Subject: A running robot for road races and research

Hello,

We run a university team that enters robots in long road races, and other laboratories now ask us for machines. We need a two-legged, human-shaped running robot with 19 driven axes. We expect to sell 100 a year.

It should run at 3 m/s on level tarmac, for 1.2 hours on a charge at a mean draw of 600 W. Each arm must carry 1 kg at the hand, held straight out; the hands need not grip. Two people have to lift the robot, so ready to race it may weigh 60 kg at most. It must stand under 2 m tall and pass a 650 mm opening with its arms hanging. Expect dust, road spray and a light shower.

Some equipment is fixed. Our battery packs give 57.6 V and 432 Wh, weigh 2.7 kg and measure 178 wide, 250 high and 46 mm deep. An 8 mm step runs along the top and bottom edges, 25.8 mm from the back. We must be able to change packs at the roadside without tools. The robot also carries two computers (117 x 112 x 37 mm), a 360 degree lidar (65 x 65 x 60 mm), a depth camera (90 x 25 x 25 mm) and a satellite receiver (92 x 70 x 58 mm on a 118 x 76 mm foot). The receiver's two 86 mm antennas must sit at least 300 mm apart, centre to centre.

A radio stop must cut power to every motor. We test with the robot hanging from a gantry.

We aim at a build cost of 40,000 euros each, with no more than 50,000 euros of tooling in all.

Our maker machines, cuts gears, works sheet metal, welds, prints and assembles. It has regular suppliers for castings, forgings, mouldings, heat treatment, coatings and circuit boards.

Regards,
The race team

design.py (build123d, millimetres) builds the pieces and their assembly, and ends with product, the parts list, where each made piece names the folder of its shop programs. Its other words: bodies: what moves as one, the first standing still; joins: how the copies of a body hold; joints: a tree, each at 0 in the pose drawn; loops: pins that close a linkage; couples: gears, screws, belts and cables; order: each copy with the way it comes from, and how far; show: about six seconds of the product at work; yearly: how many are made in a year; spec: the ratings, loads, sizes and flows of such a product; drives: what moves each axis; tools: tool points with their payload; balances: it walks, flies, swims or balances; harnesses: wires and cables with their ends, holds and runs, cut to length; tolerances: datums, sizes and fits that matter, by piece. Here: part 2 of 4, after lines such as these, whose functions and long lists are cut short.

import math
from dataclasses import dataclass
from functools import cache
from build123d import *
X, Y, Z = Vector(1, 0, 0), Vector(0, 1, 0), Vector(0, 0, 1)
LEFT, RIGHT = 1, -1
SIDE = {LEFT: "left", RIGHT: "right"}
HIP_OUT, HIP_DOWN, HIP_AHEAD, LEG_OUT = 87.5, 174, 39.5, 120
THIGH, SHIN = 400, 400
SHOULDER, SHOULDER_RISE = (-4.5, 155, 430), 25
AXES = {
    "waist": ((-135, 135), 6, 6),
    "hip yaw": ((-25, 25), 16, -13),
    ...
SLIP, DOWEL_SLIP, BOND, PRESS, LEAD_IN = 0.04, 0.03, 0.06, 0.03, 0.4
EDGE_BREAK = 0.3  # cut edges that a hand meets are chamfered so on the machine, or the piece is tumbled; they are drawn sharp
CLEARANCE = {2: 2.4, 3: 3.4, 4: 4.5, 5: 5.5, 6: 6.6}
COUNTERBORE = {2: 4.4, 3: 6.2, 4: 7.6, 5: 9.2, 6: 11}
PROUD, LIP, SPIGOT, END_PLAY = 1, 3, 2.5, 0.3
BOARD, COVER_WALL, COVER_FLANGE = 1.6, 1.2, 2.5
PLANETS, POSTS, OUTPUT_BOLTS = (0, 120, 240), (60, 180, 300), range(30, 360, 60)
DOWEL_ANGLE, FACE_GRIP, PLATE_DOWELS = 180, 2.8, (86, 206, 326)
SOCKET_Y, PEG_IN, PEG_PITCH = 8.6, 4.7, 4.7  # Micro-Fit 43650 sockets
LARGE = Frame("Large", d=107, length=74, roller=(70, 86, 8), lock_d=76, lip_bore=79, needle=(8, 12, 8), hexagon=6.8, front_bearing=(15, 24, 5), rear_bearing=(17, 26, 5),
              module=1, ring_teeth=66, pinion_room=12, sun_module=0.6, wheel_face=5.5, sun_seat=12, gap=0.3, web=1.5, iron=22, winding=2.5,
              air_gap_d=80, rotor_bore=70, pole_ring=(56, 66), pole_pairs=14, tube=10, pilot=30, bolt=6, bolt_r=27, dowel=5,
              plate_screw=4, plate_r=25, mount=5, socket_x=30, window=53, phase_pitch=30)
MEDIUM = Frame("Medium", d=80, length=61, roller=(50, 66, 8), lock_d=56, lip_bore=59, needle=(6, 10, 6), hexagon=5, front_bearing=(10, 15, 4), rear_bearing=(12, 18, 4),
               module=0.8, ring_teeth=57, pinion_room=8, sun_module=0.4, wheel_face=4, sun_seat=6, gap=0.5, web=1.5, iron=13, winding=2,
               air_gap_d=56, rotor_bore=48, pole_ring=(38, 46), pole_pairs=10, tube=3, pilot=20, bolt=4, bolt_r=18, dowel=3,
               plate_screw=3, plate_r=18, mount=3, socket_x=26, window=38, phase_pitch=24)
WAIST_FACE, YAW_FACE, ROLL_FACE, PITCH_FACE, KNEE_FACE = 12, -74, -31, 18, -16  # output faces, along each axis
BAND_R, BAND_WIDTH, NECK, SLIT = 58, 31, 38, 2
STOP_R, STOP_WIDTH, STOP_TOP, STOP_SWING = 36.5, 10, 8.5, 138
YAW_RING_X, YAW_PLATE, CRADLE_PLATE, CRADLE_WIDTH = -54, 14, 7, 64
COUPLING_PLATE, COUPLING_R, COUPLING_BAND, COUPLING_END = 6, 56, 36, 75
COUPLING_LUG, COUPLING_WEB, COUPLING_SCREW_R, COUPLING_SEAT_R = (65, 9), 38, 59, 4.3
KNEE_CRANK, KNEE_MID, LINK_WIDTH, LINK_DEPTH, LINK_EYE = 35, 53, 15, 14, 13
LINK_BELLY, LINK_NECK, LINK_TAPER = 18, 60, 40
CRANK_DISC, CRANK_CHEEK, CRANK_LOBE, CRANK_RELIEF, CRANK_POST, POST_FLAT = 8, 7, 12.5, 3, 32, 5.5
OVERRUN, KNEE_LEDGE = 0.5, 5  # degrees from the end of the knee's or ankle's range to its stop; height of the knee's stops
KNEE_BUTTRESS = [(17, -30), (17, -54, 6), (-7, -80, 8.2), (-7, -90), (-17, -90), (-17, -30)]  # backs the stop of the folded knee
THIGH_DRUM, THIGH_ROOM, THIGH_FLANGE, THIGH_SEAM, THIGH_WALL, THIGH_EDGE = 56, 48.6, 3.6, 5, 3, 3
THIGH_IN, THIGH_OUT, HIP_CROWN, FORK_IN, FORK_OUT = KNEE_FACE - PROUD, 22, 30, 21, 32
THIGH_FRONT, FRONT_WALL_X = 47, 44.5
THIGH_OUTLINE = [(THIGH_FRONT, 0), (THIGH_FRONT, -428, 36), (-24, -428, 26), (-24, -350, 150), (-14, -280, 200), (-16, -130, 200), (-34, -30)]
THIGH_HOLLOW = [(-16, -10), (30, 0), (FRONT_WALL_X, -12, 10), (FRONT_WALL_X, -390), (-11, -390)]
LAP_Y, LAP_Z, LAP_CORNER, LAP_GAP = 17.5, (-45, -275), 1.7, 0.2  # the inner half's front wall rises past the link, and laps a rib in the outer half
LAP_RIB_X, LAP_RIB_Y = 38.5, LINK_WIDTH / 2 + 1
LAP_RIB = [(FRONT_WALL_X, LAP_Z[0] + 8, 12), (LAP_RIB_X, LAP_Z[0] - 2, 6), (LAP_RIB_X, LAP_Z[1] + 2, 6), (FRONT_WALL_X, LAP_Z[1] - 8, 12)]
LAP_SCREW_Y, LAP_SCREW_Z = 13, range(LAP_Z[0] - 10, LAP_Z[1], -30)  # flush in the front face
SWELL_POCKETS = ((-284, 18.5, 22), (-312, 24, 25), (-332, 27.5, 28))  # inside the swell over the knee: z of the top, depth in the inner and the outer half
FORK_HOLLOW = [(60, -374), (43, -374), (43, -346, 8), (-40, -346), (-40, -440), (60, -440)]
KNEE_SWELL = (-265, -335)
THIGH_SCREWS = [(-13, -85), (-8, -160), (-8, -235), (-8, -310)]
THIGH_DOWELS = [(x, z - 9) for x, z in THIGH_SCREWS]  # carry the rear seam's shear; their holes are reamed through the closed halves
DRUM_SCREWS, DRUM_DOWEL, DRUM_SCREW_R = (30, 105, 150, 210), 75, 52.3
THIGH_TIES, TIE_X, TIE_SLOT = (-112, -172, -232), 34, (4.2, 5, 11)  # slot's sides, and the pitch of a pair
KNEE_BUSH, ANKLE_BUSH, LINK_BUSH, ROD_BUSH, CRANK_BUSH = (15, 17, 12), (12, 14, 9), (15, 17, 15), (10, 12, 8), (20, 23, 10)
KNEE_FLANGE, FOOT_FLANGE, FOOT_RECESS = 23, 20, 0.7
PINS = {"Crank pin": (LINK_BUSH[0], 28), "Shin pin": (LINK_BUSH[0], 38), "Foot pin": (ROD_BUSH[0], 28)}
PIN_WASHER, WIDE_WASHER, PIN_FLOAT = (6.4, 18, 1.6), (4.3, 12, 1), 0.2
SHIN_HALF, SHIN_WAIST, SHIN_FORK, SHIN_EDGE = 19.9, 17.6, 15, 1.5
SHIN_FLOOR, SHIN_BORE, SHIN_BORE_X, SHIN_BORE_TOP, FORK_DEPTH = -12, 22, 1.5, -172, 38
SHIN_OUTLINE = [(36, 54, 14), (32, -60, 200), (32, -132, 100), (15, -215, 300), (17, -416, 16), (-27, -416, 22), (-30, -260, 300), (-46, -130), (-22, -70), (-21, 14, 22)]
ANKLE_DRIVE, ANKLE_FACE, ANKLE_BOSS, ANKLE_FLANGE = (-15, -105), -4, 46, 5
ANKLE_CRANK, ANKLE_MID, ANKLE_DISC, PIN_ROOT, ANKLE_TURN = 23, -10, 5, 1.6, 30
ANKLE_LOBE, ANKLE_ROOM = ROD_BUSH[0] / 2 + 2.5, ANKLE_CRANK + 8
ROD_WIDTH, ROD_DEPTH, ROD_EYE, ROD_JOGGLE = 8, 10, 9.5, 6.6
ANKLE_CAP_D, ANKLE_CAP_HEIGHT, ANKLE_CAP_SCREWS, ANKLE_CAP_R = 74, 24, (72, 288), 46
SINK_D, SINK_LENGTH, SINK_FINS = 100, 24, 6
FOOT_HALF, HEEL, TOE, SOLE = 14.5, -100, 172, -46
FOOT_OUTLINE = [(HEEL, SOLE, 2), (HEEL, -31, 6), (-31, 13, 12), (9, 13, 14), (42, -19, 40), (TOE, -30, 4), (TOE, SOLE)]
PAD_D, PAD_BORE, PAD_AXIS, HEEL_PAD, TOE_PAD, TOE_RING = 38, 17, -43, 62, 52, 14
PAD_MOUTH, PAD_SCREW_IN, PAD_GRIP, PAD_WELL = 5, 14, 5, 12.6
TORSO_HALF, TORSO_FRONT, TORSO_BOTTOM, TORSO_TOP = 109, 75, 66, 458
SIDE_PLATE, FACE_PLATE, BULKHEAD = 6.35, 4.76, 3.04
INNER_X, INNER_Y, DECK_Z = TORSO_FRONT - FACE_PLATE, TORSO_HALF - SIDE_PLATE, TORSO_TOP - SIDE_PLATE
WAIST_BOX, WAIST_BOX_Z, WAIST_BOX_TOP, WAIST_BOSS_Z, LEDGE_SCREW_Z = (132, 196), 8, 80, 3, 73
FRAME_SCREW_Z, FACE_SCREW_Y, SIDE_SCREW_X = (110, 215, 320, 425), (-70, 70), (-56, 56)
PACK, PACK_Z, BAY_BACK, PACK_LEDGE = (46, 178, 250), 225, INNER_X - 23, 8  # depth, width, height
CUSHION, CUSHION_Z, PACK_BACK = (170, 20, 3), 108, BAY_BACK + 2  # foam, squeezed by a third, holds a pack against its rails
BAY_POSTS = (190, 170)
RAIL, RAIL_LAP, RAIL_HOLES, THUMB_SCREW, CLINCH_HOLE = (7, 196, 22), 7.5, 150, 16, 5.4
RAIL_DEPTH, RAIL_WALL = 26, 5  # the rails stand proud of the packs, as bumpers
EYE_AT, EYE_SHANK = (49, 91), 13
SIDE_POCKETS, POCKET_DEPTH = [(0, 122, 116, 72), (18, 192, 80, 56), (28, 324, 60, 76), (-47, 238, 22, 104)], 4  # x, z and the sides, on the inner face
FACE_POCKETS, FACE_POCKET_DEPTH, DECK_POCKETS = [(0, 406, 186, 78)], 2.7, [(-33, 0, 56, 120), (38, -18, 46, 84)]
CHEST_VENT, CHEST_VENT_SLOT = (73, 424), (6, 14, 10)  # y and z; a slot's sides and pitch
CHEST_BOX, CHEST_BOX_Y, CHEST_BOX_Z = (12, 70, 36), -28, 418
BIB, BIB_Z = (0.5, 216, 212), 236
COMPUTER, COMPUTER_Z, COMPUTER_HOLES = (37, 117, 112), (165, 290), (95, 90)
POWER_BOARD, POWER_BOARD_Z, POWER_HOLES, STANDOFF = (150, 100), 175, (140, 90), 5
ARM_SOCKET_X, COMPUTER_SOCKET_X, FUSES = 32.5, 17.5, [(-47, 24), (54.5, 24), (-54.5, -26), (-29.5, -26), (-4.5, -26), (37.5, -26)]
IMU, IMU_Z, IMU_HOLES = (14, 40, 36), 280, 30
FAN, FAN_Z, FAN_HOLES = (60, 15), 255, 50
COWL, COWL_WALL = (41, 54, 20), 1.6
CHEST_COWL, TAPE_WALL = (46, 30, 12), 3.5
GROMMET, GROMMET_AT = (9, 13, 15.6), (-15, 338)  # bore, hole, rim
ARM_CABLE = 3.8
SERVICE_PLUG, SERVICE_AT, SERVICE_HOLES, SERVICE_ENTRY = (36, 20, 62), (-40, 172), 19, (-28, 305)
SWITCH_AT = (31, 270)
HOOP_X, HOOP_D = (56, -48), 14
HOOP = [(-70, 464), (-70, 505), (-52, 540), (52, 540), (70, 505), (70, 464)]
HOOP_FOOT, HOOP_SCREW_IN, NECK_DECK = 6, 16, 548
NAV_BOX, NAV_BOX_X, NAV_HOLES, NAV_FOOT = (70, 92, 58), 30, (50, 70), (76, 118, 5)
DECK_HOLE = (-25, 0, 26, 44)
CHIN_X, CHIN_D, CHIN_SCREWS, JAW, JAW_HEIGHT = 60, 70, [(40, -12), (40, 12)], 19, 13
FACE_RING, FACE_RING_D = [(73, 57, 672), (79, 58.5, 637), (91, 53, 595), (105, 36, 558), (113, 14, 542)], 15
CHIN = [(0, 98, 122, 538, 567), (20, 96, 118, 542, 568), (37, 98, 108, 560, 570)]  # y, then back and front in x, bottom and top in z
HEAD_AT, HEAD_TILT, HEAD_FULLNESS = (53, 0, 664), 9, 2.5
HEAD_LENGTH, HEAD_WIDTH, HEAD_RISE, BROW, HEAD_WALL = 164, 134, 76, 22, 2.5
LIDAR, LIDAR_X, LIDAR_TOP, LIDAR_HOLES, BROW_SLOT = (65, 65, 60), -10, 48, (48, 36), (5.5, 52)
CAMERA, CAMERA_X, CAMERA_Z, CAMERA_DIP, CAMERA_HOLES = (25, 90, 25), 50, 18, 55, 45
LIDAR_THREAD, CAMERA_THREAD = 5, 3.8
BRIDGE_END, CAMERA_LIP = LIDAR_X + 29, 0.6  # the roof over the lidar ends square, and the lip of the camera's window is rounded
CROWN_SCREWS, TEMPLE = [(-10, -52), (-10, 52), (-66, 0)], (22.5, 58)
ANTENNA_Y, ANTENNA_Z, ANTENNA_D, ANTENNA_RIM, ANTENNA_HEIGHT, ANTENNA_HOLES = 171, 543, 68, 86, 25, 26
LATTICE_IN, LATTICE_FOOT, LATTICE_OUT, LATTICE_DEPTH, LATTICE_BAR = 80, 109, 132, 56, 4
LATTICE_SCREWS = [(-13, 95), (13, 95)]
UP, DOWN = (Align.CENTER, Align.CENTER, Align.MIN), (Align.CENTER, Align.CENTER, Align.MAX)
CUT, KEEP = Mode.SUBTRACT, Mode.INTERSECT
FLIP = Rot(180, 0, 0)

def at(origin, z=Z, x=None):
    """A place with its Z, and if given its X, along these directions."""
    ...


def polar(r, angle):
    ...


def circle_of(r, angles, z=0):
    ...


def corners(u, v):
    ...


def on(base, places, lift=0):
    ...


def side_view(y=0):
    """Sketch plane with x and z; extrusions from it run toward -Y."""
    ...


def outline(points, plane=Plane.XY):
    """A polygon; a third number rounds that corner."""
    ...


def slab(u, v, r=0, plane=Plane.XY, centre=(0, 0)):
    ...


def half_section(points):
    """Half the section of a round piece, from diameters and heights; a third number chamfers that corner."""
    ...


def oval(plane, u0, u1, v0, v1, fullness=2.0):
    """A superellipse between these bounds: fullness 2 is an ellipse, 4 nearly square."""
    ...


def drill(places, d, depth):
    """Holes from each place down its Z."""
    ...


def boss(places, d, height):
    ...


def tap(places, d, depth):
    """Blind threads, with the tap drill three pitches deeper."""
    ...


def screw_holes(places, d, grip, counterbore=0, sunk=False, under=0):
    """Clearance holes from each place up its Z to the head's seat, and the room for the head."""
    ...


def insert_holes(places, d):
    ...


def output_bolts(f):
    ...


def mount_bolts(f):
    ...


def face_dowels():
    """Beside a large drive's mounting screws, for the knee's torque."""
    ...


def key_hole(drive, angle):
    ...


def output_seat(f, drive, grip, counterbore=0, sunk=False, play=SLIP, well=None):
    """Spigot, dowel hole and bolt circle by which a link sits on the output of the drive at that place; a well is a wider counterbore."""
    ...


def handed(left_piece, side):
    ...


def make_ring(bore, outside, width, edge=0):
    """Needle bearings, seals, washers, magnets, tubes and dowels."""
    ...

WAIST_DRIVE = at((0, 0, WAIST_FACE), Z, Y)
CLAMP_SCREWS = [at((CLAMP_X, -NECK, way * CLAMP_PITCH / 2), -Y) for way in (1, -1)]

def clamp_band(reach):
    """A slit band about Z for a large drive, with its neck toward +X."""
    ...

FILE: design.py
YAW_REACH, CRADLE_REACH = HIP_DOWN + YAW_FACE, HIP_AHEAD - ROLL_FACE
YAW_BAND, CRADLE_BAND = at((YAW_RING_X, 0, 0), X, Z), at((0, 0, 0), Y, -X)
YAW_OUTPUT, ROLL_OUTPUT = at((0, 0, YAW_REACH), Z, -X), at((-CRADLE_REACH, 0, 0), -X, Y)
ROLL_DRIVE, YAW_GRIP = at((ROLL_FACE, 0, 0), -X, -Z), 6


def pitch_drive(side):
    return at((0, side * PITCH_FACE, 0), -Y * side, -Z)


def make_yaw_bracket():
    """Hangs on the hip yaw output and grips the roll drive behind the hip."""
    under, ring_front = YAW_REACH - YAW_PLATE, YAW_RING_X + BAND_WIDTH / 2
    with BuildPart() as bracket:
        with Locations(YAW_BAND):
            add(clamp_band(YAW_REACH))
        with BuildSketch(Plane.XY.offset(under)):
            Circle(NECK)
            Rectangle(-YAW_RING_X, 2 * NECK, align=(Align.MAX, Align.CENTER))
        extrude(amount=YAW_PLATE)
        extrude(outline([(YAW_RING_X, under + 1), (YAW_RING_X, BAND_R - 4), (ring_front, BAND_R - 4), (ring_front, BAND_R, 7), (-6, under, 7), (0, under), (0, under + 1)], Plane.XZ), NECK, both=True)
        extrude(slab(56, 24, 8, Plane.YZ.offset(YAW_RING_X - BAND_WIDTH / 2), (0, 78)), BAND_WIDTH - 4, mode=CUT)
        tap(on(YAW_BAND, CLAMP_SCREWS), 5, 9.5)
        output_seat(LARGE, YAW_OUTPUT, YAW_GRIP, well=(14, 40))
        key_hole(ROLL_DRIVE, 90)
    return bracket.part


def make_hip_cradle():
    """Sits on the hip roll output; its band grips the pitch drive. Two holes in the band let the driver through."""
    with BuildPart() as cradle:
        with Locations(CRADLE_BAND):
            add(clamp_band(CRADLE_REACH))
        extrude(slab(CRADLE_WIDTH, 2 * NECK, 12, Plane.YZ.offset(-CRADLE_REACH)), CRADLE_PLATE)
        output_seat(LARGE, ROLL_OUTPUT, CRADLE_PLATE, sunk=True)
        drill(on(ROLL_OUTPUT, output_bolts(LARGE)[1::3], CRADLE_PLATE + 130), 15.5, 130)
        key_hole(pitch_drive(LEFT), 180)
    return cradle.part


COUPLING_SCREWS = [at((COUPLING_SCREW_R, -SLIT / 2, z), Y) for z in (COUPLING_BAND + 6, COUPLING_END - 6)]


def coupling_flange(side):
    """The hip pitch output, in the thigh's frame."""
    return at((0, side * (PITCH_FACE - LEG_OUT), 0), -Y * side, -Z)


def coupling_saddle(way):
    """On a flat of the lug, between its screws."""
    foot, tip = Vector(*polar(COUPLING_R, way * COUPLING_WEB)), Vector(COUPLING_LUG[0], way * COUPLING_LUG[1])
    return at(tip + (foot - tip).normalized() * 8 + Z * (COUPLING_BAND + COUPLING_END) / 2, (foot - tip).cross(Z) * way, Z)


def make_knee_coupling():
    """A cup on the hip pitch output that grips the rear of the knee drive; the window frees its band and passes the plugs."""
    reach, half = COUPLING_LUG
    with BuildPart() as coupling:
        with BuildSketch() as plan:
            Circle(COUPLING_R)
            add(outline([polar(COUPLING_R, -COUPLING_WEB), (reach, -half), (reach, half), polar(COUPLING_R, COUPLING_WEB)]))
        extrude(amount=COUPLING_END)
        with Locations((0, 0, COUPLING_END)):
            CounterSinkHole((LARGE.d + SLIP) / 2, (LARGE.d + SLIP) / 2 + LEAD_IN, COUPLING_END - COUPLING_PLATE, 90)
        extrude(outline([(38, COUPLING_PLATE), (52, COUPLING_PLATE), (52, 0), (70, 0), (70, COUPLING_BAND), (38, COUPLING_BAND)], Plane.XZ), 60, both=True, mode=CUT)
        extrude(slab(40, SLIT, 0, Plane.XY.offset(COUPLING_BAND), (reach, 0)), COUPLING_END, mode=CUT)
        output_seat(LARGE, FLIP, COUPLING_PLATE, sunk=True)
        tap(COUPLING_SCREWS, 5, 8.5)
        with BuildSketch(side_view(half - SLIT / 2)):  # milled spot faces, open to the lug's tip, on which the drill starts square
            with Locations(*[(reach, screw.position.Z) for screw in COUPLING_SCREWS]):
                RectangleRounded(2 * (reach - COUPLING_SCREW_R) + COUNTERBORE[5], COUNTERBORE[5], COUPLING_SEAT_R)
        extrude(amount=COUPLING_R, dir=Y, mode=CUT)
        screw_holes(COUPLING_SCREWS, 5, half)
        tap([coupling_saddle(way) for way in (1, -1)], 3, 5.5)
        key_hole(at((0, 0, LEG_OUT - PITCH_FACE + KNEE_FACE), -Z, X), 180)
    return coupling.part


# ======== Legs


def knee_drive(side):
    return at((0, side * KNEE_FACE, 0), -Y * side, -Z)


KNEE_DRIVE = knee_drive(LEFT)
THIGH_SEAM_SCREWS = [at((x, THIGH_SEAM, z), Y) for x, z in THIGH_SCREWS]
THIGH_SEAM_DOWELS = [at((x, THIGH_SEAM, z), Y) for x, z in THIGH_DOWELS]
THIGH_DRUM_SCREWS = [at((x, THIGH_SEAM, z), Y) for x, z in (polar(DRUM_SCREW_R, angle) for angle in DRUM_SCREWS)]
THIGH_DRUM_DOWELS = [at((x, THIGH_SEAM, z), Y) for x, z in [polar(DRUM_SCREW_R, DRUM_DOWEL)]]
KNEE_SADDLE = at((22, -FORK_OUT, 42 - THIGH), -Y, -Z)
CHEEK_Y = -KNEE_FACE - CRANK_DISC + CRANK_CHEEK
THIGH_GRIP, DRUM_GRIP, LAP_GRIP = 12.5, 19.5, THIGH_FRONT - FRONT_WALL_X


def lap_screws(side):
    return [at((FRONT_WALL_X, side * LAP_SCREW_Y, z), X) for z in LAP_SCREW_Z]


def long_edges(part, least):
    """The edges where a link's two flanks meet its outline."""
    flanks = [face for face in part.faces() if abs(face.normal_at().Y) > least]
    edges = [edge for face in flanks for edge in face.edges()]
    return [edge for edge in edges if sum(edge.is_same(other) for other in edges) == 1]


@cache
def thigh_skin():
    upper, lower = KNEE_SWELL
    widths = [(THIGH_IN, 70), (THIGH_IN, upper, 120), (-FORK_OUT, lower, 100), (-FORK_OUT, -450), (FORK_OUT, -450), (FORK_OUT, lower, 120),
              (THIGH_OUT, upper, 150), (THIGH_OUT, -110, 100), (HIP_CROWN, -70, 60), (HIP_CROWN, 70)]
    with BuildPart() as skin:
        with BuildSketch(Plane.XZ) as flank:
            add(outline(THIGH_OUTLINE))
            Circle(THIGH_DRUM)
            fillet([v for v in flank.vertices() if abs(math.hypot(v.X, v.Y) - THIGH_DRUM) < 0.01 and v.Y < -1], 25)
        extrude(amount=40, both=True)
        extrude(outline(widths, Plane.YZ), 80, both=True, mode=KEEP)
        chamfer(long_edges(skin.part, 0.5), THIGH_EDGE)
    return skin.part


@cache
def thigh_lap(gap, *corner):
    """The stretch of the front wall that belongs to the inner half, on the seam."""
    top, bottom = LAP_Z[0] + gap, LAP_Z[1] - gap
    return outline([(FRONT_WALL_X, top, *corner), (THIGH_FRONT, top), (THIGH_FRONT, bottom), (FRONT_WALL_X, bottom, *corner)], side_view(THIGH_SEAM))


def thigh_half(outer):
    """A channel that closes with the other half round the knee crank and link; joined along both seams, the two are a tube that takes the leg's twist.
    A ledge in the inner half stops the crank at both ends."""
    way = Y if outer else -Y
    seam, depth = side_view(THIGH_SEAM), lambda y: abs(y - THIGH_SEAM)
    bosses = [p for x, z in reversed(THIGH_SCREWS) for p in ((x - 3, z - 24, 12), (x + 6, z - 11, 6), (x + 6, z + 6, 6), (x - 3, z + 19, 12))]
    with BuildPart() as half:
        add(thigh_skin())
        split(bisect_by=seam, keep=Keep.BOTTOM if outer else Keep.TOP)
        extrude(outline(THIGH_HOLLOW + bosses, seam), depth(LAP_RIB_Y if outer else THIGH_IN + THIGH_WALL), dir=way, mode=CUT)
        extrude(outline(FORK_HOLLOW, seam), depth(FORK_IN * way.Y), dir=way, mode=CUT)
        for top, *floors in SWELL_POCKETS:
            extrude(outline([(1, top, 8.2), (44, top, 8.2), (44, -350, 8.2), (1, -350, 8.2)], seam), depth(floors[outer] * way.Y), dir=way, mode=CUT)
        drill([at((0, 50, -THIGH), Y)], KNEE_BUSH[0] + 0.02, 100)
        if outer:
            extrude(outline(THIGH_HOLLOW[:3] + LAP_RIB + THIGH_HOLLOW[3:] + bosses, seam), depth(THIGH_OUT - THIGH_WALL), dir=way, mode=CUT)
            extrude(thigh_lap(LAP_GAP), depth(LAP_RIB_Y), dir=way, mode=CUT)
            extrude(thigh_lap(LAP_GAP, LAP_CORNER), depth(LAP_Y + LAP_GAP), dir=way, mode=CUT)
            chamfer([half.edges().filter_by(Axis.Y).sort_by_distance((THIGH_FRONT, LAP_SCREW_Y, z))[0] for z in LAP_Z], EDGE_BREAK)
            drill(lap_screws(LEFT), 3, FRONT_WALL_X - LAP_RIB_X)
            drill([at((0, THIGH_SEAM, 0), -Y)], 2 * THIGH_ROOM, depth(HIP_CROWN - THIGH_WALL))
            boss([at((0, CHEEK_Y + 1, 0), Y)], CRANK_BUSH[1] + 12, HIP_CROWN - CHEEK_Y - 2)
            drill([at((0, CHEEK_Y + 1, 0), -Y)], CRANK_BUSH[1], CRANK_BUSH[2] + 1)
            screw_holes(THIGH_SEAM_SCREWS, 4, THIGH_GRIP, counterbore=20)
            screw_holes(THIGH_DRUM_SCREWS, 3, DRUM_GRIP, counterbore=10)
            drill([place * FLIP for place in THIGH_SEAM_DOWELS], 5 + DOWEL_SLIP, depth(FORK_OUT))
            drill([place * FLIP for place in THIGH_DRUM_DOWELS], 4 + DOWEL_SLIP, 6)
        else:
            extrude(thigh_lap(0, LAP_CORNER), depth(LAP_Y), dir=Y)
            screw_holes(lap_screws(LEFT), 3, LAP_GRIP, sunk=True)
            ledge = THIGH_IN + THIGH_FLANGE + KNEE_LEDGE
            drill([at((0, THIGH_SEAM, 0), Y)], 2 * THIGH_ROOM, depth(ledge))
            extrude(outline(KNEE_BUTTRESS, side_view(ledge)), ledge - THIGH_IN - THIGH_WALL, dir=way)
            extrude(crank_room(LARGE, KNEE_CRANK, CRANK_LOBE, THIGH_ROOM, KNEE_STOPS, side_view(ledge)), KNEE_LEDGE, dir=way, mode=CUT)
            drill([at((0, THIGH_SEAM, 0), Y)], LARGE.lip_bore, 30)
            screw_holes(on(KNEE_DRIVE, mount_bolts(LARGE)), 5, THIGH_FLANGE, sunk=True)
            drill(on(KNEE_DRIVE, mount_bolts(LARGE), THIGH_FLANGE + 20.5), 12.2, 20)
            drill(on(KNEE_DRIVE, face_dowels()), LARGE.dowel + DOWEL_SLIP, 6)
            drill(on(KNEE_DRIVE, face_dowels(), -THIGH_FLANGE), 7, 20)
            tap(THIGH_SEAM_SCREWS, 4, 9)
            tap(THIGH_DRUM_SCREWS, 3, 7)
            drill(THIGH_SEAM_DOWELS, 4.98, 6)
            drill(THIGH_DRUM_DOWELS, 3.98, 6)
            tap([KNEE_SADDLE], 3, 5.5)
            with BuildSketch(seam):
                with Locations(*[(TIE_X, z) for z in THIGH_TIES]), GridLocations(TIE_SLOT[2], 0, 2, 1):
                    RectangleRounded(*TIE_SLOT[:2], 2)
            extrude(amount=30, mode=CUT)
    return half.part


def make_thigh(side, outer):
    return handed(thigh_half(outer), side)


def lobed(r, throw, eye, z=0):
    """A crank's outline: a disc, with a lobe for the pin."""
    with BuildSketch(Plane.XY.offset(z)) as plan:
        Circle(r)
        with Locations((throw, 0)):
            Circle(eye)
        fillet([v for v in plan.vertices() if abs(v.Y) > 1], 7)
    return plan.sketch


def crank_stops(axis, zero):
    """The angles at which a crank meets its stops; zero is where it stands with its joint at zero."""
    low, high = AXES[axis][0]
    return zero - high - OVERRUN, zero - low + OVERRUN


def crank_room(f, throw, eye, wall, stops, plane):
    """The room that a crank sweeps inside a wall of that radius; each end fits the lobe's flank, and is a stop"""
    r, play = f.roller[0] / 2, wall - throw - eye
    short = math.degrees(2 * play / throw)
    with BuildSketch(plane) as room:
        with BuildLine():
            swing = CenterArc((0, 0), throw, stops[0] + short, stops[1] - stops[0] - 2 * short)
        SlotArc(swing, 2 * (eye + play))
        Circle(r + play)
        for stop in stops:
            add(lobed(r, throw, eye), rotation=stop)
    return room.sketch


KNEE_STOPS, ANKLE_STOPS = crank_stops("knee", KNEE_MID), crank_stops("ankle", 180 + ANKLE_MID)
POST_FLATS = KNEE_STOPS[1]


def make_knee_crank():
    """A fork that holds its pin at both ends: 360 N m is 10 kN in the link at mid travel, and 27 kN at the ends.
    The journal takes half of that to a bush in the outer thigh; the post's flats pass the link."""
    cheek_end, post_r = KNEE_FACE - CHEEK_Y, CRANK_POST / 2
    with BuildPart() as crank:
        boss([FLIP], LARGE.roller[0], CRANK_RELIEF)
        extrude(lobed(LARGE.roller[0] / 2, KNEE_CRANK, CRANK_LOBE, -CRANK_RELIEF), CRANK_RELIEF - CRANK_DISC)
        with BuildSketch():
            Circle(post_r)
            with Locations(*circle_of(POST_FLAT, (POST_FLATS, -POST_FLATS))):
                Rectangle(CRANK_POST, CRANK_POST, align=(Align.MIN, Align.CENTER), mode=CUT)
        extrude(amount=cheek_end)
        with BuildSketch(Plane.XY.offset(cheek_end)) as cheek:
            Circle(post_r)
            SlotCenterPoint((KNEE_CRANK / 2, 0), (KNEE_CRANK, 0), 2 * CRANK_LOBE)
            fillet([v for v in cheek.vertices() if 0 < v.X < post_r], 7)
            with Locations(*circle_of(LARGE.bolt_r, OUTPUT_BOLTS)):
                Circle(7.5, mode=CUT)
        extrude(amount=CRANK_CHEEK)
        end = cheek_end - CRANK_BUSH[2] - 1
        revolve(half_section([(0, cheek_end), (CRANK_BUSH[0] - 0.02, cheek_end), (CRANK_BUSH[0] - 0.02, end, 0.6), (0, end)]), Axis.Z)
        output_seat(LARGE, Pos(), CRANK_DISC, sunk=True)
        drill([Pos(KNEE_CRANK, 0, 0)], LINK_BUSH[0] - PRESS, -cheek_end)
    return crank.part


ANKLE_PIN_END = Pos(ANKLE_CRANK, 0, ANKLE_FACE - ROD_JOGGLE - ROD_WIDTH / 2 - PIN_FLOAT) * FLIP


def make_ankle_crank(stock=0):
    """In one with its pin, which has a fillet at the root; a washer on the pin's end keeps the rod on."""
    r, length = (ROD_BUSH[0] - 0.02) / 2 + stock, -ANKLE_PIN_END.position.Z - ANKLE_DISC
    with BuildPart() as crank:
        extrude(lobed(MEDIUM.roller[0] / 2, ANKLE_CRANK, ANKLE_LOBE), -ANKLE_DISC)
        boss([ANKLE_PIN_END * Pos(0, 0, -length)], 2 * r, length)
        fillet(crank.edges().filter_by(GeomType.CIRCLE).sort_by_distance((ANKLE_CRANK, 0, -ANKLE_DISC))[0], PIN_ROOT)
        output_seat(MEDIUM, Pos(), ANKLE_DISC, sunk=True)
        drill([Pos(0, 0, SPIGOT)], MEDIUM.pilot - 8, 20)
        tap([ANKLE_PIN_END], 4, 6.1)
    return crank.part


def make_pin(name):
    """Ground to g6 for its bush, and pressed into both cheeks."""
    d, length = PINS[name]
    return make_ring(0, d - 0.01, length, 0.5)


def make_hinge_pin(d, fork):
    """Headed, and a little longer than the fork is wide, so that its screw cannot pinch the cheeks."""
    end = -fork - PIN_FLOAT
    with BuildPart() as pin:
        revolve(half_section([(0, end), (d - 0.01, end, 0.6), (d - 0.01, 0), (d + 6, 0), (d + 6, 2.5, 0.8), (0, 2.5)]), Axis.Z)
        tap([at((0, 0, end), -Z)], 6, 10)
    return pin.part


def link_outline(length, depth, eye):
    with BuildSketch() as plan:
        Rectangle(length, depth, align=(Align.MIN, Align.CENTER))
        with Locations((0, 0), (length, 0)):
            Circle(eye)
        fillet([v for v in plan.vertices() if abs(abs(v.Y) - depth / 2) < 0.01], 12)
    return plan.sketch


def make_knee_link():
    """Bellied against buckling when it folds the knee."""
    half = [(LINK_NECK, LINK_DEPTH / 2), (LINK_NECK + LINK_TAPER, LINK_BELLY / 2), (THIGH - LINK_NECK - LINK_TAPER, LINK_BELLY / 2), (THIGH - LINK_NECK, LINK_DEPTH / 2)]
    with BuildPart() as link:
        extrude(link_outline(THIGH, LINK_DEPTH, LINK_EYE), LINK_WIDTH / 2, both=True)
        extrude(outline(half + [(x, -y) for x, y in reversed(half)]), LINK_WIDTH / 2, both=True)
        drill([Pos(x, 0, LINK_WIDTH / 2) for x in (0, THIGH)], LINK_BUSH[1], LINK_WIDTH)
    return link.part


ROD_LENGTH = math.hypot(ANKLE_DRIVE[0], SHIN + ANKLE_DRIVE[1])


def make_ankle_rod():
    """One eye lies in the crank's plane and one in the middle of the foot; the shank is wide enough to take in both, so it stays straight."""
    width, end = ROD_WIDTH + ROD_JOGGLE, ROD_LENGTH
    with BuildPart() as rod:
        extrude(link_outline(ROD_LENGTH, ROD_DEPTH, ROD_EYE), width)
        extrude(outline([(-20, ROD_JOGGLE), (68, ROD_JOGGLE), (92, 0), (end + 20, 0), (end + 20, ROD_WIDTH), (end - 32, ROD_WIDTH), (end - 56, width), (-20, width)], Plane.XZ), 20, both=True, mode=KEEP)
        drill([Pos(x, 0, 20) for x in (0, ROD_LENGTH)], ROD_BUSH[1], 20)
    return rod.part


def ankle_seat(side):
    up, ahead = polar(1, ANKLE_TURN)
    return at((ANKLE_DRIVE[0], side * ANKLE_FACE, ANKLE_DRIVE[1]), -Y * side, (ahead, 0, up))


ANKLE_SEAT = ankle_seat(LEFT)
ANKLE_CAP_SPOTS = [at((ANKLE_DRIVE[0] + x, SHIN_HALF, ANKLE_DRIVE[1] + z), Y) for x, z in (polar(ANKLE_CAP_R, angle) for angle in ANKLE_CAP_SCREWS)]


def knee_lever():
    return polar(KNEE_CRANK, KNEE_MID)


def ankle_lever():
    return polar(ANKLE_CRANK, 180 + ANKLE_MID)


@cache
def left_shin():
    """Forked at both ends and bored for the ankle drive, whose flange stops the crank. Below that it is a tube, for the hip's turning torque, with a channel at the back for the rod."""
    cx, cz = ANKLE_DRIVE
    flank = [(SHIN_HALF, 70), (SHIN_HALF, -165, 200), (SHIN_WAIST, -200, 200), (SHIN_WAIST, -335, 200), (SHIN_HALF, -370, 200), (SHIN_HALF, -430)]
    with BuildPart() as shin:
        with BuildSketch(Plane.XZ) as plan:
            add(outline(SHIN_OUTLINE))
            with Locations(ANKLE_DRIVE):
                Circle(ANKLE_BOSS)
            fillet([v for v in plan.vertices() if abs(math.hypot(v.X - cx, v.Y - cz) - ANKLE_BOSS) < 0.01 and v.X < 0], 14)
        extrude(amount=30, both=True)
        extrude(outline(flank + [(-y, *rest) for y, *rest in reversed(flank)], Plane.YZ), 80, both=True, mode=KEEP)
        chamfer(long_edges(shin.part, 0.5), SHIN_EDGE)
        extrude(slab(LINK_WIDTH + 0.6, 90, 5.4, Plane.YZ, (0, 28)), 60, both=True, mode=CUT)
        extrude(slab(2 * SHIN_FORK, 290, 8.5, Plane.YZ.offset(SHIN_FLOOR), (0, cz - ANKLE_BOSS - 155)), -80, mode=CUT)
        extrude(slab(2 * SHIN_FORK, 2 * FORK_DEPTH, 8.5, Plane.YZ, (0, -SHIN)), 40, both=True, mode=CUT)
        drill([Pos(SHIN_BORE_X, 0, SHIN_BORE_TOP)], SHIN_BORE, SHIN)
        extrude(slab(2 * SHIN_FORK, 36, 8.5, Plane.YZ.offset(21), (0, -39)), -80, mode=CUT)
        extrude(slab(ROD_WIDTH + 4, 70, 5, Plane.YZ.offset(cx - 6), (ROD_JOGGLE, cz - 45)), -60, mode=CUT)
        drill([ANKLE_SEAT * Pos(0, 0, 30)], MEDIUM.d + SLIP, 30 - PROUD)
        drill([ANKLE_SEAT * Pos(0, 0, PROUD - ANKLE_FLANGE)], MEDIUM.d + 1, 30)
        drill([ANKLE_SEAT * Pos(0, 0, PROUD)], MEDIUM.lip_bore, PROUD + END_PLAY)
        seat = at((cx, ANKLE_FACE - PROUD, cz), -Y, X)
        extrude(crank_room(MEDIUM, ANKLE_CRANK, ANKLE_LOBE, ANKLE_ROOM, ANKLE_STOPS, Plane(seat)), ANKLE_FLANGE, dir=Y, mode=CUT)
        screw_holes(on(ANKLE_SEAT, mount_bolts(MEDIUM)), 3, FACE_GRIP, counterbore=5)
        drill([at((0, 30, 0), Y)], KNEE_BUSH[1], 60)
        drill([at((knee_lever()[0], 30, knee_lever()[1]), Y)], LINK_BUSH[0] - PRESS, 60)
        drill([at((0, 30, -SHIN), Y)], ANKLE_BUSH[0] + 0.02, 60)
        tap(ANKLE_CAP_SPOTS, 3, 7)
    return shin.part


def make_shin(side):
    return handed(left_shin(), side)


def make_ankle_cap():
    """Covers the crank on the outer side of the shin."""
    d, height = ANKLE_CAP_D, ANKLE_CAP_HEIGHT
    with BuildPart() as cap:
        revolve(half_section([(d - 5, 0), (d + 8, 0), (d + 8, 2.5), (d, 2.5), (d, 11), (d + 4, 12), (d + 4, 16), (d, 17), (d, height, 4), (0, height),
                              (0, height - 2.5), (d - 5, height - 2.5, 3)]), Axis.Z)
        with BuildSketch():
            with Locations(*circle_of(ANKLE_CAP_R - 3, ANKLE_CAP_SCREWS)):
                SlotCenterToCenter(6, 9)
        extrude(amount=2.5)
        screw_holes(circle_of(ANKLE_CAP_R, ANKLE_CAP_SCREWS), 3, 2.5)
    return cap.part


def sink_grooves():
    pitch = (SINK_LENGTH + 3) / SINK_FINS
    return [round(pitch * k - 3, 1) for k in range(1, SINK_FINS)]


def make_ankle_sink():
    """A finned sleeve, bonded over the ankle drive's stator."""
    bore, root = MEDIUM.d + 0.1, MEDIUM.d + 4
    fins = [p for z in sink_grooves() for p in ((SINK_D, z), (root, z), (root, z + 3), (SINK_D, z + 3))]
    with BuildPart() as sink:
        revolve(half_section([(bore, 0, LEAD_IN), (SINK_D, 0), *fins, (SINK_D, SINK_LENGTH), (bore, SINK_LENGTH, LEAD_IN)]), Axis.Z)
    return sink.part


PADS = {"Heel pad": (at((HEEL + 2, 0, PAD_AXIS), X, Z), HEEL_PAD), "Toe pad": (at((TOE - TOE_PAD, 0, PAD_AXIS), X, Z), TOE_PAD)}


def pad_screws(length):
    return [at((SOLE - PAD_AXIS, 0, z), -X) for z in (PAD_SCREW_IN, length - PAD_SCREW_IN)]


def make_foot():
    with BuildPart() as foot:
        extrude(outline(FOOT_OUTLINE, Plane.XZ), FOOT_HALF, both=True)
        chamfer(long_edges(foot.part, 0.5), 1.5)
        extrude(slab(71, ROD_WIDTH + 1, 4.4, Plane.XY.offset(-20), (-44, 0)), 40, mode=CUT)
        extrude(slab(20, ROD_WIDTH + 1, 4.4, Plane.XY.offset(7.5), (-12.5, 0)), 10, mode=CUT)
        for way in (1, -1):
            extrude(slab(17, 8.4, 4.1, Plane.XY.offset(-20), (20, way * 6.2)), 40, mode=CUT)
            drill([at((0, way * FOOT_HALF, 0), Y * way)], FOOT_FLANGE + 0.5, FOOT_RECESS)
        extrude(slab(146, 23, 7, Plane.XY.offset(SOLE), (43, 0)), 18, mode=CUT)
        drill([at((0, 20, 0), Y)], ANKLE_BUSH[1], 40)
        drill([at((ankle_lever()[0], 20, ankle_lever()[1]), Y)], ROD_BUSH[0] - PRESS, 40)
        drill([Pos(TOE - TOE_PAD / 2, 0, 0)], 8.5, 40)
        for place, length in PADS.values():
            tap(on(place, pad_screws(length)), 4, 7.5)
    return foot.part


def make_pad(length, ring=0):
    """A round bar along Z, hollow at its ends and cut away where the foot lies on it; the toe pad keeps a whole ring ahead of the toe. Bonded and screwed."""
    with BuildPart() as pad:
        Cylinder(PAD_D / 2, length + ring, align=UP)
        drill([FLIP], PAD_BORE, PAD_MOUTH)
        drill([Pos(0, 0, length + ring)], PAD_BORE, PAD_MOUTH + ring)
        extrude(slab(PAD_D, PAD_D, centre=(PAD_D / 2 + SOLE - PAD_AXIS, 0)), length, mode=CUT)
        screw_holes(pad_screws(length), 4, PAD_GRIP)
        drill(on(Pos(), pad_screws(length), PAD_D), PAD_WELL, PAD_D - PAD_GRIP)
    return pad.part


def make_heel_pad():
    return make_pad(HEEL_PAD)


def make_toe_pad():
    return make_pad(TOE_PAD, TOE_RING)


def make_knee_pin():
    return make_hinge_pin(KNEE_BUSH[0], 2 * FORK_OUT)


def make_ankle_pin():
    return make_hinge_pin(ANKLE_BUSH[0], 2 * SHIN_HALF)


# ======== Torso: a box of plates on the waist housing

HALF_TURN = Rot(0, 0, 180)
EDGE_Y, DECK_MID = TORSO_HALF - SIDE_PLATE / 2, TORSO_TOP - SIDE_PLATE / 2
EDGE_SCREWS = [at((INNER_X, side * EDGE_Y, z), X) for side in SIDE for z in FRAME_SCREW_Z]
RAIL_OFFSET = (PACK[2] + RAIL[2]) / 2 - RAIL_LAP
RAIL_PLACES = [at((TORSO_FRONT, 0, PACK_Z + way * RAIL_OFFSET), X, Y * way) for way in (1, -1)]
RAIL_SCREWS = [Pos(way * RAIL_HOLES / 2, 4, 0) for way in (1, -1)]
FRONT_BULKHEAD, REAR_BULKHEAD = at((BAY_BACK, 0, 0), -X, -Y), at((-BAY_BACK, 0, 0), X, Y)
HOOP_SCREWS = [Pos(x - math.copysign(HOOP_SCREW_IN, x), side * HOOP[0][0], TORSO_TOP) for x in HOOP_X for side in SIDE]
NAV_SCREWS = [at((NAV_BOX_X + x, y, TORSO_TOP), -Z) for x, y in corners(*NAV_HOLES)[::3]]
BRACKET_SCREWS = [Pos(x, y, TORSO_TOP) for x, y in LATTICE_SCREWS]
LIFTING_EYES = [Pos(EYE_AT[0], side * EYE_AT[1], TORSO_TOP) for side in SIDE]


def both_ways(places):
    return [*places, *on(HALF_TURN, places)]


def face_screws(z):
    return [at((INNER_X, y, z), X) for y in FACE_SCREW_Y]


def side_screws(z, side):
    return [at((x, side * INNER_Y, z), Y * side) for x in SIDE_SCREW_X]


def shoulder_place(side):
    x, y, z = SHOULDER
    return Pos(x, side * y, z) * Rot(side * SHOULDER_RISE, 0, 0)


ROOT_Z = SHOULDER[2] - (SHOULDER[1] - TORSO_HALF) * math.tan(math.radians(SHOULDER_RISE))


def root_screws(side):
    """Where a shoulder mount is screwed to the side plate from within."""
    return [at((SHOULDER[0] + x, side * TORSO_HALF, ROOT_Z + z), -Y * side) for x, z in corners(78, 66)]


def make_waist_box():
    """Holds the waist drive, output down, over the track of the stop lug; the frame's plates are screwed to its ledge."""
    depth, width = WAIST_BOX
    floor = WAIST_FACE + PROUD
    with BuildPart() as box:
        extrude(slab(depth, width, 10, Plane.XY.offset(WAIST_BOX_Z)), TORSO_BOTTOM - WAIST_BOX_Z)
        chamfer(box.edges().group_by(Axis.Z)[0], 3)
        extrude(slab(2 * INNER_X, 2 * INNER_Y, 3, Plane.XY.offset(TORSO_BOTTOM)), WAIST_BOX_TOP - TORSO_BOTTOM)
        boss([Pos(0, 0, WAIST_BOSS_Z)], LARGE.d + 3, WAIST_BOX_Z)
        extrude(slab(depth - 7, width - 7, 14, Plane.XY.offset(floor + 1)), WAIST_BOX_TOP, mode=CUT)
        drill([Pos(0, 0, floor + 1)], LARGE.d + 0.1, 1)
        drill([Pos(0, 0, floor)], LARGE.roller[0] + 4, floor)
        drill([Pos(0, 0, floor)], LARGE.lock_d + 2, PROUD + 0.3)
        with BuildSketch():
            with BuildLine():
                swing = CenterArc((0, 0), STOP_R, 180 - STOP_SWING, 2 * STOP_SWING)
            SlotArc(swing, STOP_WIDTH + 1)
        extrude(amount=STOP_TOP + 0.5, mode=CUT)
        for side in SIDE:
            extrude(slab(depth - 20, 30, 10, Plane.XY.offset(WAIST_BOX_Z + 2.5), (0, side * 74)), 5, mode=CUT)
        screw_holes(on(WAIST_DRIVE, mount_bolts(LARGE)), 5, 4, counterbore=8)
        drill(both_ways(face_screws(LEDGE_SCREW_Z) + side_screws(LEDGE_SCREW_Z, LEFT)), 5, 10)
    return box.part

def make_side_plate(side):
    """Drawn flat: x forward, y up."""
    flat = lambda places: [Pos(p.position.X, p.position.Z, SIDE_PLATE) for p in places]
    spot = lambda x, z: Pos(x, z, SIDE_PLATE)
    with BuildPart() as plate:
        with BuildSketch():
            add(slab(2 * INNER_X, TORSO_TOP - TORSO_BOTTOM, centre=(0, (TORSO_TOP + TORSO_BOTTOM) / 2)))
            with Locations((SHOULDER[0], ROOT_Z)):
                SlotOverall(91, 82, rotation=90, mode=CUT)
            with Locations((0, FAN_Z)), GridLocations(13, 0, 3, 1):
                SlotOverall(44, 7, rotation=90, mode=CUT)
        extrude(amount=SIDE_PLATE)
        for x, z, *sides in SIDE_POCKETS:
            extrude(slab(*sides, 8.5, Plane.XY.offset((SIDE_PLATE - POCKET_DEPTH) * (side == LEFT)), (x, z)), POCKET_DEPTH, mode=CUT)
        for places, d in ((side_screws(LEDGE_SCREW_Z, side), 5), (side_screws(DECK_MID, side), 3), (root_screws(side), 4)):
            drill(flat(places), CLEARANCE[d], SIDE_PLATE)
        drill([spot(*GROMMET_AT)], GROMMET[1], SIDE_PLATE)
        for way in (1, -1):
            tap([at((way * INNER_X, z, SIDE_PLATE / 2), X * way) for z in FRAME_SCREW_Z], 3, 7)
        if side == LEFT:
            drill([spot(x, FAN_Z + z) for x, z in corners(FAN_HOLES, FAN_HOLES)[::3]], 4, SIDE_PLATE)
            drill([spot(x, FAN_Z + z) for x, z in corners(FAN_HOLES, FAN_HOLES)[1:3]], 3, SIDE_PLATE)
        else:
            drill([spot(SERVICE_AT[0] + way * SERVICE_HOLES / 2, SERVICE_AT[1]) for way in (1, -1)], 3, SIDE_PLATE)
            drill([spot(*SWITCH_AT), spot(*SERVICE_ENTRY)], GROMMET[1], SIDE_PLATE)
    return plate.part


def make_face_plate():
    """Front and back of the frame, with the window of a battery bay. Drawn flat: x across, y up."""
    flat = lambda places: [Pos(p.position.Y, p.position.Z, FACE_PLATE) for p in places]
    with BuildPart() as plate:
        extrude(slab(2 * TORSO_HALF, TORSO_TOP - TORSO_BOTTOM, 2, centre=(0, (TORSO_TOP + TORSO_BOTTOM) / 2)), FACE_PLATE)
        extrude(slab(PACK[1] + 0.6, PACK[2] + 0.6, 8, centre=(0, PACK_Z)), FACE_PLATE, mode=CUT)
        for u, v, *sides in FACE_POCKETS:
            extrude(slab(*sides, 8.5, centre=(u, v)), FACE_POCKET_DEPTH, mode=CUT)
        with BuildSketch():
            with Locations(CHEST_VENT), GridLocations(CHEST_VENT_SLOT[2], 0, 4, 1):
                RectangleRounded(*CHEST_VENT_SLOT[:2], 2)
        extrude(amount=FACE_PLATE, mode=CUT)
        drill(flat(EDGE_SCREWS + face_screws(DECK_MID)), CLEARANCE[3], FACE_PLATE)
        drill(flat(face_screws(LEDGE_SCREW_Z)), CLEARANCE[5], FACE_PLATE)
        drill(flat([p for rail in RAIL_PLACES for p in on(rail, RAIL_SCREWS)]), CLINCH_HOLE, FACE_PLATE)
        drill([Pos(y, PACK_Z + z, FACE_PLATE) for y, z in corners(*BAY_POSTS)], 4, FACE_PLATE)
        drill([Pos(CHEST_BOX_Y, CHEST_BOX_Z, FACE_PLATE)], 15, FACE_PLATE)  # cable way
    return plate.part


def make_deck():
    """The top of the frame."""
    top = lambda places: [Pos(p.position.X, p.position.Y, SIDE_PLATE) for p in places]
    with BuildPart() as deck:
        extrude(slab(2 * INNER_X, 2 * INNER_Y), SIDE_PLATE)
        extrude(slab(*DECK_HOLE[2:], 8, centre=DECK_HOLE[:2]), SIDE_PLATE, mode=CUT)
        for x, y, *sides in DECK_POCKETS:
            extrude(slab(*sides, 8.5, centre=(x, y)), POCKET_DEPTH, mode=CUT)
        drill(top(HOOP_SCREWS + both_ways(BRACKET_SCREWS)), 4, SIDE_PLATE)
        drill(top(NAV_SCREWS), CLEARANCE[3], SIDE_PLATE)
        drill(top(LIFTING_EYES), CLEARANCE[6], SIDE_PLATE)
        tap(on(Pos(0, 0, -DECK_Z), both_ways(face_screws(DECK_MID) + side_screws(DECK_MID, LEFT))), 3, 7.5)
    return deck.part


COMPUTER_SCREWS = [Pos(u, v, 0) * FLIP for u, v in corners(*COMPUTER_HOLES)[::3]]
IMU_SCREWS = [Pos(way * IMU_HOLES / 2, 0, 0) * FLIP for way in (1, -1)]


def make_bulkhead(front):
    """The back of a battery bay."""
    with BuildPart() as wall:
        extrude(slab(2 * INNER_Y - 2, PACK[2] - 10, 4, centre=(0, PACK_Z)), BULKHEAD)
        drill([Pos(u, PACK_Z + v, BULKHEAD) for u, v in corners(*BAY_POSTS)], CLEARANCE[4], BULKHEAD)
        if front:
            for z in COMPUTER_Z:
                for width, u in ((76, 0), (30, -72), (30, 72)):
                    extrude(slab(width, 90, 10, centre=(u, z)), BULKHEAD, mode=CUT)
                screw_holes(on(Pos(0, z, BULKHEAD), COMPUTER_SCREWS), 3, BULKHEAD, sunk=True)
        else:
            extrude(slab(116, 76, 10, centre=(0, POWER_BOARD_Z)), BULKHEAD, mode=CUT)
            drill([Pos(u, POWER_BOARD_Z + v, BULKHEAD) for u, v in corners(*POWER_HOLES)], 3, BULKHEAD)
            for u in (-56, 56):
                extrude(slab(56, 90, 10, centre=(u, IMU_Z)), BULKHEAD, mode=CUT)
            screw_holes(on(Pos(0, IMU_Z, BULKHEAD), IMU_SCREWS), 3, BULKHEAD, sunk=True)
    return wall.part


def make_pack_rail():
    """Laps over a pack's ledge, and is its bumper; two thumb screws hold it, and with both rails off the pack draws out.
    A wall runs along the pack, with a solid middle; beside that the rail is low, for the screws and fingers."""
    with BuildPart() as rail:
        extrude(slab(RAIL[1], RAIL[2], 4), RAIL_DEPTH)
        chamfer(rail.edges().group_by(Axis.Z)[-1], 1.5)
        for way in (1, -1):
            extrude(slab(80, 34, 4, Plane.XY.offset(RAIL[0]), (way * 65, RAIL_WALL - RAIL[2] / 2 + 17)), RAIL_DEPTH, mode=CUT)
        screw_holes(RAIL_SCREWS, 4, RAIL[0])
    return rail.part


def make_pack():
    depth, width, height = PACK
    with BuildPart() as pack:
        extrude(slab(width, height - 2 * PACK_LEDGE, 8), depth)
        chamfer(pack.edges().group_by(Axis.Z)[-1], 4)
        extrude(slab(width, height, 8), TORSO_FRONT - PACK_BACK)
        extrude(slab(width - 40, 10, 4, Plane.XY.offset(depth - 8), (0, 20 - height / 2)), 8, mode=CUT)
    return pack.part


def make_bib():
    with BuildPart() as bib:
        extrude(slab(BIB[1], BIB[2], 3), BIB[0])
    return bib.part


def make_unit(size, screws=(), r=5):
    """A bought box, standing on its tapped face: height, then the two sides."""
    with BuildPart() as unit:
        extrude(slab(size[1], size[2], r), size[0])
        chamfer(unit.edges().group_by(Axis.Z)[-1], 1.5)
        if screws:
            drill(screws, 3, 7)
    return unit.part


def make_power_board():
    with BuildPart() as board:
        extrude(slab(*POWER_BOARD), BOARD)
        drill([Pos(u, v, BOARD) for u, v in corners(*POWER_HOLES)], 3.2, BOARD)
        pegs = (COMPUTER_SOCKET_X, ARM_SOCKET_X - PEG_PITCH / 2, ARM_SOCKET_X + PEG_PITCH / 2)
        drill([Pos(side * u, POWER_BOARD[1] / 2 - PEG_IN, BOARD) for side in SIDE for u in pegs], 3, BOARD)
        drill([Pos(u, v, BOARD) for u, v in FUSES], 2.4, BOARD)
    return board.part


def make_fan():
    """Frame and impeller as one"""
    size, depth = FAN
    with BuildPart() as fan:
        with BuildSketch():
            RectangleRounded(size, size, 4)
            Circle(size / 2 - 2, mode=CUT)
            Circle(13)
            with PolarLocations(20, 7):
                Rectangle(18, 7)
        extrude(amount=depth)
        screw_holes([Pos(u, v, 0) for u, v in corners(FAN_HOLES, FAN_HOLES)], 4, depth)
    return fan.part


COWL_SCREWS = [Pos(u, v, 0) for u, v in corners(FAN_HOLES, FAN_HOLES)[::3]]


def make_fan_cowl():
    """Keeps the rain out of the fan's slots on the left flank; it is open below."""
    width, height, depth = COWL
    with BuildPart() as cowl:
        Box(width, height, depth, align=UP)
        fillet(cowl.edges().group_by(Axis.Z)[-1].sort_by(Axis.Y)[1:], 3)
        extrude(slab(FAN[0], FAN[0], 5), 2)
        extrude(slab(width - 2 * COWL_WALL, FAN[0], centre=(0, (height - FAN[0]) / 2 - COWL_WALL)), depth - COWL_WALL, mode=CUT)
        screw_holes(COWL_SCREWS, 3, 2)
    return cowl.part


def make_vent_cowl(size):
    """Keeps the rain out of a vent; it is open below, and its thick walls take the tape."""
    width, height, depth = size
    with BuildPart() as cowl:
        Box(width, height, depth, align=UP)
        fillet(cowl.edges().group_by(Axis.Z)[-1].sort_by(Axis.Y)[1:], 3)
        extrude(slab(width - 2 * TAPE_WALL, height, centre=(0, -TAPE_WALL)), depth - COWL_WALL, mode=CUT)
    return cowl.part


def make_hole_plug():
    """Closes the spare cable hole in the rear face plate."""
    with BuildPart() as plug:
        boss([Pos()], 20, 2)
        Cylinder(7.4, 2, align=DOWN)
    return plug.part


def make_grommet(bore=GROMMET[0]):
    _, hole, rim = GROMMET
    with BuildPart() as grommet:
        revolve(half_section([(bore, -2, 0.8), (rim, -2, 1), (rim, 0), (hole, 0), (hole, SIDE_PLATE), (rim, SIDE_PLATE), (rim, SIDE_PLATE + 2, 1), (bore, SIDE_PLATE + 2, 0.8)]), Axis.Z)
    return grommet.part


def make_strain_relief():
    return make_grommet(ARM_CABLE)


def make_service_plug():
    width, depth, length = SERVICE_PLUG
    with BuildPart() as plug:
        Box(width, length, depth, align=UP)
        fillet(plug.edges().group_by(Axis.Z)[-1], 4)
        screw_holes([Pos(way * SERVICE_HOLES / 2, 0, 0) for way in (1, -1)], 3, 10, counterbore=depth)
    return plug.part


def make_switch():
    hole, catch = GROMMET[1], -SIDE_PLATE - 0.05
    with BuildPart() as switch:
        revolve(half_section([(0, -18), (9, -18), (9, 0), (hole - 1.8, 0), (hole - 1.8, -10), (hole - 0.6, -10), (hole + 0.8, catch), (hole - 0.1, catch), (hole - 0.1, 0),
                              (17, 0), (17, 2, 1), (10, 2), (10, 3.5), (0, 3.5)]), Axis.Z)
    return switch.part


# ======== Neck, head and antennas

HEAD = Pos(*HEAD_AT) * Rot(0, HEAD_TILT, 0)
CHIN_SPOTS = [at((x, y, NECK_DECK), -Z) for x, y in CHIN_SCREWS]
LIDAR_PLACE = at((LIDAR_X, 0, LIDAR_TOP), -Z, X)
LIDAR_SCREWS = [Pos(u, v, 0) * FLIP for u, v in corners(*LIDAR_HOLES)]
CAMERA_PLACE = Pos(CAMERA_X, 0, CAMERA_Z) * Rot(0, 90 + CAMERA_DIP, 0) * Pos(0, 0, -CAMERA[0] / 2)
CAMERA_SCREWS = [Pos(0, side * CAMERA_HOLES / 2, 0) * FLIP for side in SIDE]
CROWN_SPOTS = [at((x, y, BROW), -Z) for x, y in CROWN_SCREWS]
TEMPLE_SPOTS = [Pos(TEMPLE[0], side * TEMPLE[1], 0) for side in SIDE]
ANTENNA_SCREWS = [Pos(way * ANTENNA_HOLES, 0, 0) * FLIP for way in (1, -1)]


def make_neck():
    """Two hoops under the deck that carries the head."""
    front, rear = HOOP_X
    with BuildPart() as neck:
        for x in HOOP_X:
            with BuildLine(Plane.YZ.offset(x)) as path:
                FilletPolyline(*HOOP, radius=24)
            with BuildSketch(Plane(path.line @ 0, z_dir=Z)):
                Circle(HOOP_D / 2)
            sweep(path=path.line)
        for side in SIDE:
            extrude(slab(front - rear + 22, 19, 6, Plane.XY.offset(TORSO_TOP), ((front + rear) / 2, side * HOOP[0][0])), HOOP_FOOT)
        extrude(slab(front - rear + 20, 48, 10, Plane.XY.offset(NECK_DECK), ((front + rear) / 2, 0)), -6)
        extrude(slab(46, 26, 9, Plane.XY.offset(NECK_DECK), (-8, 0)), -6, mode=CUT)
        screw_holes(HOOP_SCREWS, 4, HOOP_FOOT)
        screw_holes(CHIN_SPOTS, 4, 6)
    return neck.part


def helmet(heights, wall=0):
    """Sections of the head's upper part; it is widest a little above its lower edge."""
    widest, sections = 10, []
    for z in heights:
        f = (1 - (abs(z - widest) / (HEAD_RISE + 0.2 - wall - widest)) ** 2.3) ** (1 / 2.3)
        a, b = f * (HEAD_LENGTH / 2 - wall), f * (HEAD_WIDTH / 2 - wall)
        sections.append(oval(Plane.XY.offset(z), -a, a, -b, b, HEAD_FULLNESS))
    return sections


def make_brow():
    """The tray under the crown, with the lidar's bridge and the camera's seat."""
    room = LIDAR[0] + 1
    with BuildPart() as brow:
        loft(helmet((0, 10, BROW)))
        loft(helmet((3, 10, BROW + 1), 3), mode=CUT)
        extrude(outline([(LIDAR_X - 34, 1), (LIDAR_X - 30, LIDAR_TOP + 3), (BRIDGE_END, LIDAR_TOP + 3), (CAMERA_X + 2, 36), (CAMERA_X + 2, 1)], Plane.XZ), room / 2 + 3, both=True)
        extrude(slab(130, room, plane=Plane.XY.offset(3)), LIDAR_TOP - 3, mode=CUT)
        extrude(slab(room, room, plane=Plane.XY.offset(LIDAR_TOP), centre=(BRIDGE_END + room / 2, 0)), 3, mode=CUT)
        extrude(slab(room, room, 5, centre=(LIDAR_X, 0)), 4, mode=CUT)
        extrude(slab(18, room + 4, plane=Plane(CAMERA_PLACE)), -3)
        extrude(slab(CAMERA[2] + 1, CAMERA[1] + 1, 12, Plane(CAMERA_PLACE)), 60, mode=CUT)
        skin = brow.faces().filter_by(GeomType.BSPLINE).sort_by(SortBy.AREA)[-1]
        fillet(skin.edges().filter_by_position(Axis.Z, 0.5, 9).filter_by_position(Axis.X, CAMERA_X, HEAD_LENGTH), CAMERA_LIP)
        extrude(slab(70, 6, 2.9, Plane.YZ.offset(60), (0, 15)), 30, mode=CUT)
        for side in SIDE:
            extrude(slab(18, 17, 3, centre=(BROW_SLOT[0], side * BROW_SLOT[1])), 4, mode=CUT)  # cable ways
        boss(CROWN_SPOTS, 10, BROW - 1)
        screw_holes(CROWN_SPOTS, 3, 5, counterbore=BROW)
        screw_holes(on(LIDAR_PLACE, LIDAR_SCREWS) + on(CAMERA_PLACE, CAMERA_SCREWS) + TEMPLE_SPOTS, 3, 3)
    return brow.part


def make_face_frame():
    """The open face: a ring from the brow to the jaw, which reaches forward from a small dome on the neck."""
    with BuildPart() as head:
        with BuildLine() as path:
            Spline(*FACE_RING, *[(x, -y, z) for x, y, z in reversed(FACE_RING)])
        with BuildSketch(Plane(path.line @ 0, z_dir=path.line % 0)):
            Circle(FACE_RING_D / 2)
        sweep(path=path.line)
        with BuildSketch(Plane.XZ):
            add(outline([(CHIN_X, NECK_DECK), (CHIN_X - CHIN_D / 2, NECK_DECK), (CHIN_X - CHIN_D / 2, NECK_DECK + 40, 32), (CHIN_X, NECK_DECK + 40)]))
        revolve(axis=Axis((CHIN_X, 0, 0), Z))
        with BuildSketch(Plane.XY.offset(NECK_DECK)):
            SlotCenterPoint((CHIN_X + JAW / 2, 0), (CHIN_X + JAW, 0), CHIN_D - 1)
        extrude(amount=JAW_HEIGHT)
        loft([oval(side_view(y), *bounds) for y, *bounds in [(-y, *rest) for y, *rest in CHIN[:0:-1]] + CHIN])
        drill([at((CHIN_X + 5, 0, NECK_DECK), -Z)], 34, 26)
        split(bisect_by=Plane(HEAD), keep=Keep.BOTTOM)
        insert_holes(on(HEAD, TEMPLE_SPOTS), 3)
        insert_holes(CHIN_SPOTS, 4)
    return head.part


def make_crown():
    rising = lambda start, end: [start + (end - start) * math.sin(math.radians(a)) for a in range(0, 91, 10)]
    with BuildPart() as crown:
        loft(helmet(rising(BROW, HEAD_RISE)))
        with BuildPart(mode=CUT):
            loft(helmet(rising(BROW - 1, HEAD_RISE - HEAD_WALL), HEAD_WALL))
            for x, y in CROWN_SCREWS:
                with Locations(Pos(x, y, BROW - 2) * Rot(0, 0, math.degrees(math.atan2(y, x))) * Pos(10, 0, 0)):
                    Box(30, 10, 13, align=UP, mode=CUT)
        insert_holes(CROWN_SPOTS, 3)
    return crown.part


def make_navigation_receiver():
    depth, width, height = NAV_BOX
    with BuildPart() as box:
        add(make_unit((height, depth, width)))
        extrude(slab(*NAV_FOOT[:2], 4), NAV_FOOT[2])
        drill(on(Pos(-NAV_BOX_X, 0, -TORSO_TOP), NAV_SCREWS), 3, 7)
        for side in SIDE:
            extrude(slab(width / 2 - 9, height - 12, 3, Plane.YZ.offset(depth / 2), (side * (width / 4 - 2), height / 2)), -1.5, mode=CUT)
    return box.part


def make_lidar():
    with BuildPart() as lidar:
        extrude(slab(LIDAR[0], LIDAR[1], 6), 36)
        revolve(outline([(0, 36), (23, 36), (23, LIDAR[2], 21), (0, LIDAR[2])], Plane.XZ), Axis.Z)
        drill(LIDAR_SCREWS, 3, LIDAR_THREAD)
    return lidar.part


def make_camera():
    with BuildPart() as camera:
        extrude(slab(CAMERA[2], CAMERA[1], 12), CAMERA[0])
        drill([Pos(0, y, CAMERA[0]) for y in (-32, -17, 12, 33)], 9, 0.6)
        drill(CAMERA_SCREWS, 3, CAMERA_THREAD)
    return camera.part


def make_lattice():
    """Carries an antenna out over the shoulder."""
    bar, top = LATTICE_BAR, ANTENNA_Z - LATTICE_BAR
    with BuildPart() as lattice:
        with BuildSketch(*[Plane.YZ.offset(way * (LATTICE_DEPTH - bar) / 2 - bar / 2) for way in (1, -1)]):
            add(outline([(LATTICE_IN, TORSO_TOP), (LATTICE_FOOT, TORSO_TOP), (LATTICE_OUT, TORSO_TOP + 22), (ANTENNA_Y - 4, top), (LATTICE_IN, top)]))
            add(outline([(LATTICE_OUT, TORSO_TOP + 33), (ANTENNA_Y - 13, top - bar), (LATTICE_OUT, top - bar)]), mode=CUT)
            with Locations(((LATTICE_IN + LATTICE_OUT) / 2, top - 31)), GridLocations(16, 19.5, 3, 3):
                RectangleRounded(11, 15, 2.5, mode=CUT)
        extrude(amount=bar)
        extrude(slab(LATTICE_DEPTH, LATTICE_FOOT - LATTICE_IN, 0, Plane.XY.offset(TORSO_TOP), (0, (LATTICE_FOOT + LATTICE_IN) / 2)), 6)
        extrude(slab(LATTICE_DEPTH, ANTENNA_Y - LATTICE_IN, 0, Plane.XY.offset(top), (0, (ANTENNA_Y + LATTICE_IN) / 2)), bar)
        boss([Pos(0, ANTENNA_Y, top)], ANTENNA_RIM, bar)
        screw_holes(BRACKET_SCREWS, 4, 6, counterbore=100)
        screw_holes(on(Pos(0, ANTENNA_Y, ANTENNA_Z), ANTENNA_SCREWS), 3, bar)
        drill([Pos(0, ANTENNA_Y, ANTENNA_Z)], 22, bar)
    return lattice.part


def make_antenna():
    with BuildPart() as antenna:
        revolve(outline([(0, 0), (ANTENNA_RIM / 2, 0), (ANTENNA_RIM / 2, 6, 3), (ANTENNA_D / 2, 7), (ANTENNA_D / 2, ANTENNA_HEIGHT, 9), (0, ANTENNA_HEIGHT)], Plane.XZ), Axis.Z)
        drill(ANTENNA_SCREWS, 3, 7)
    return antenna.part
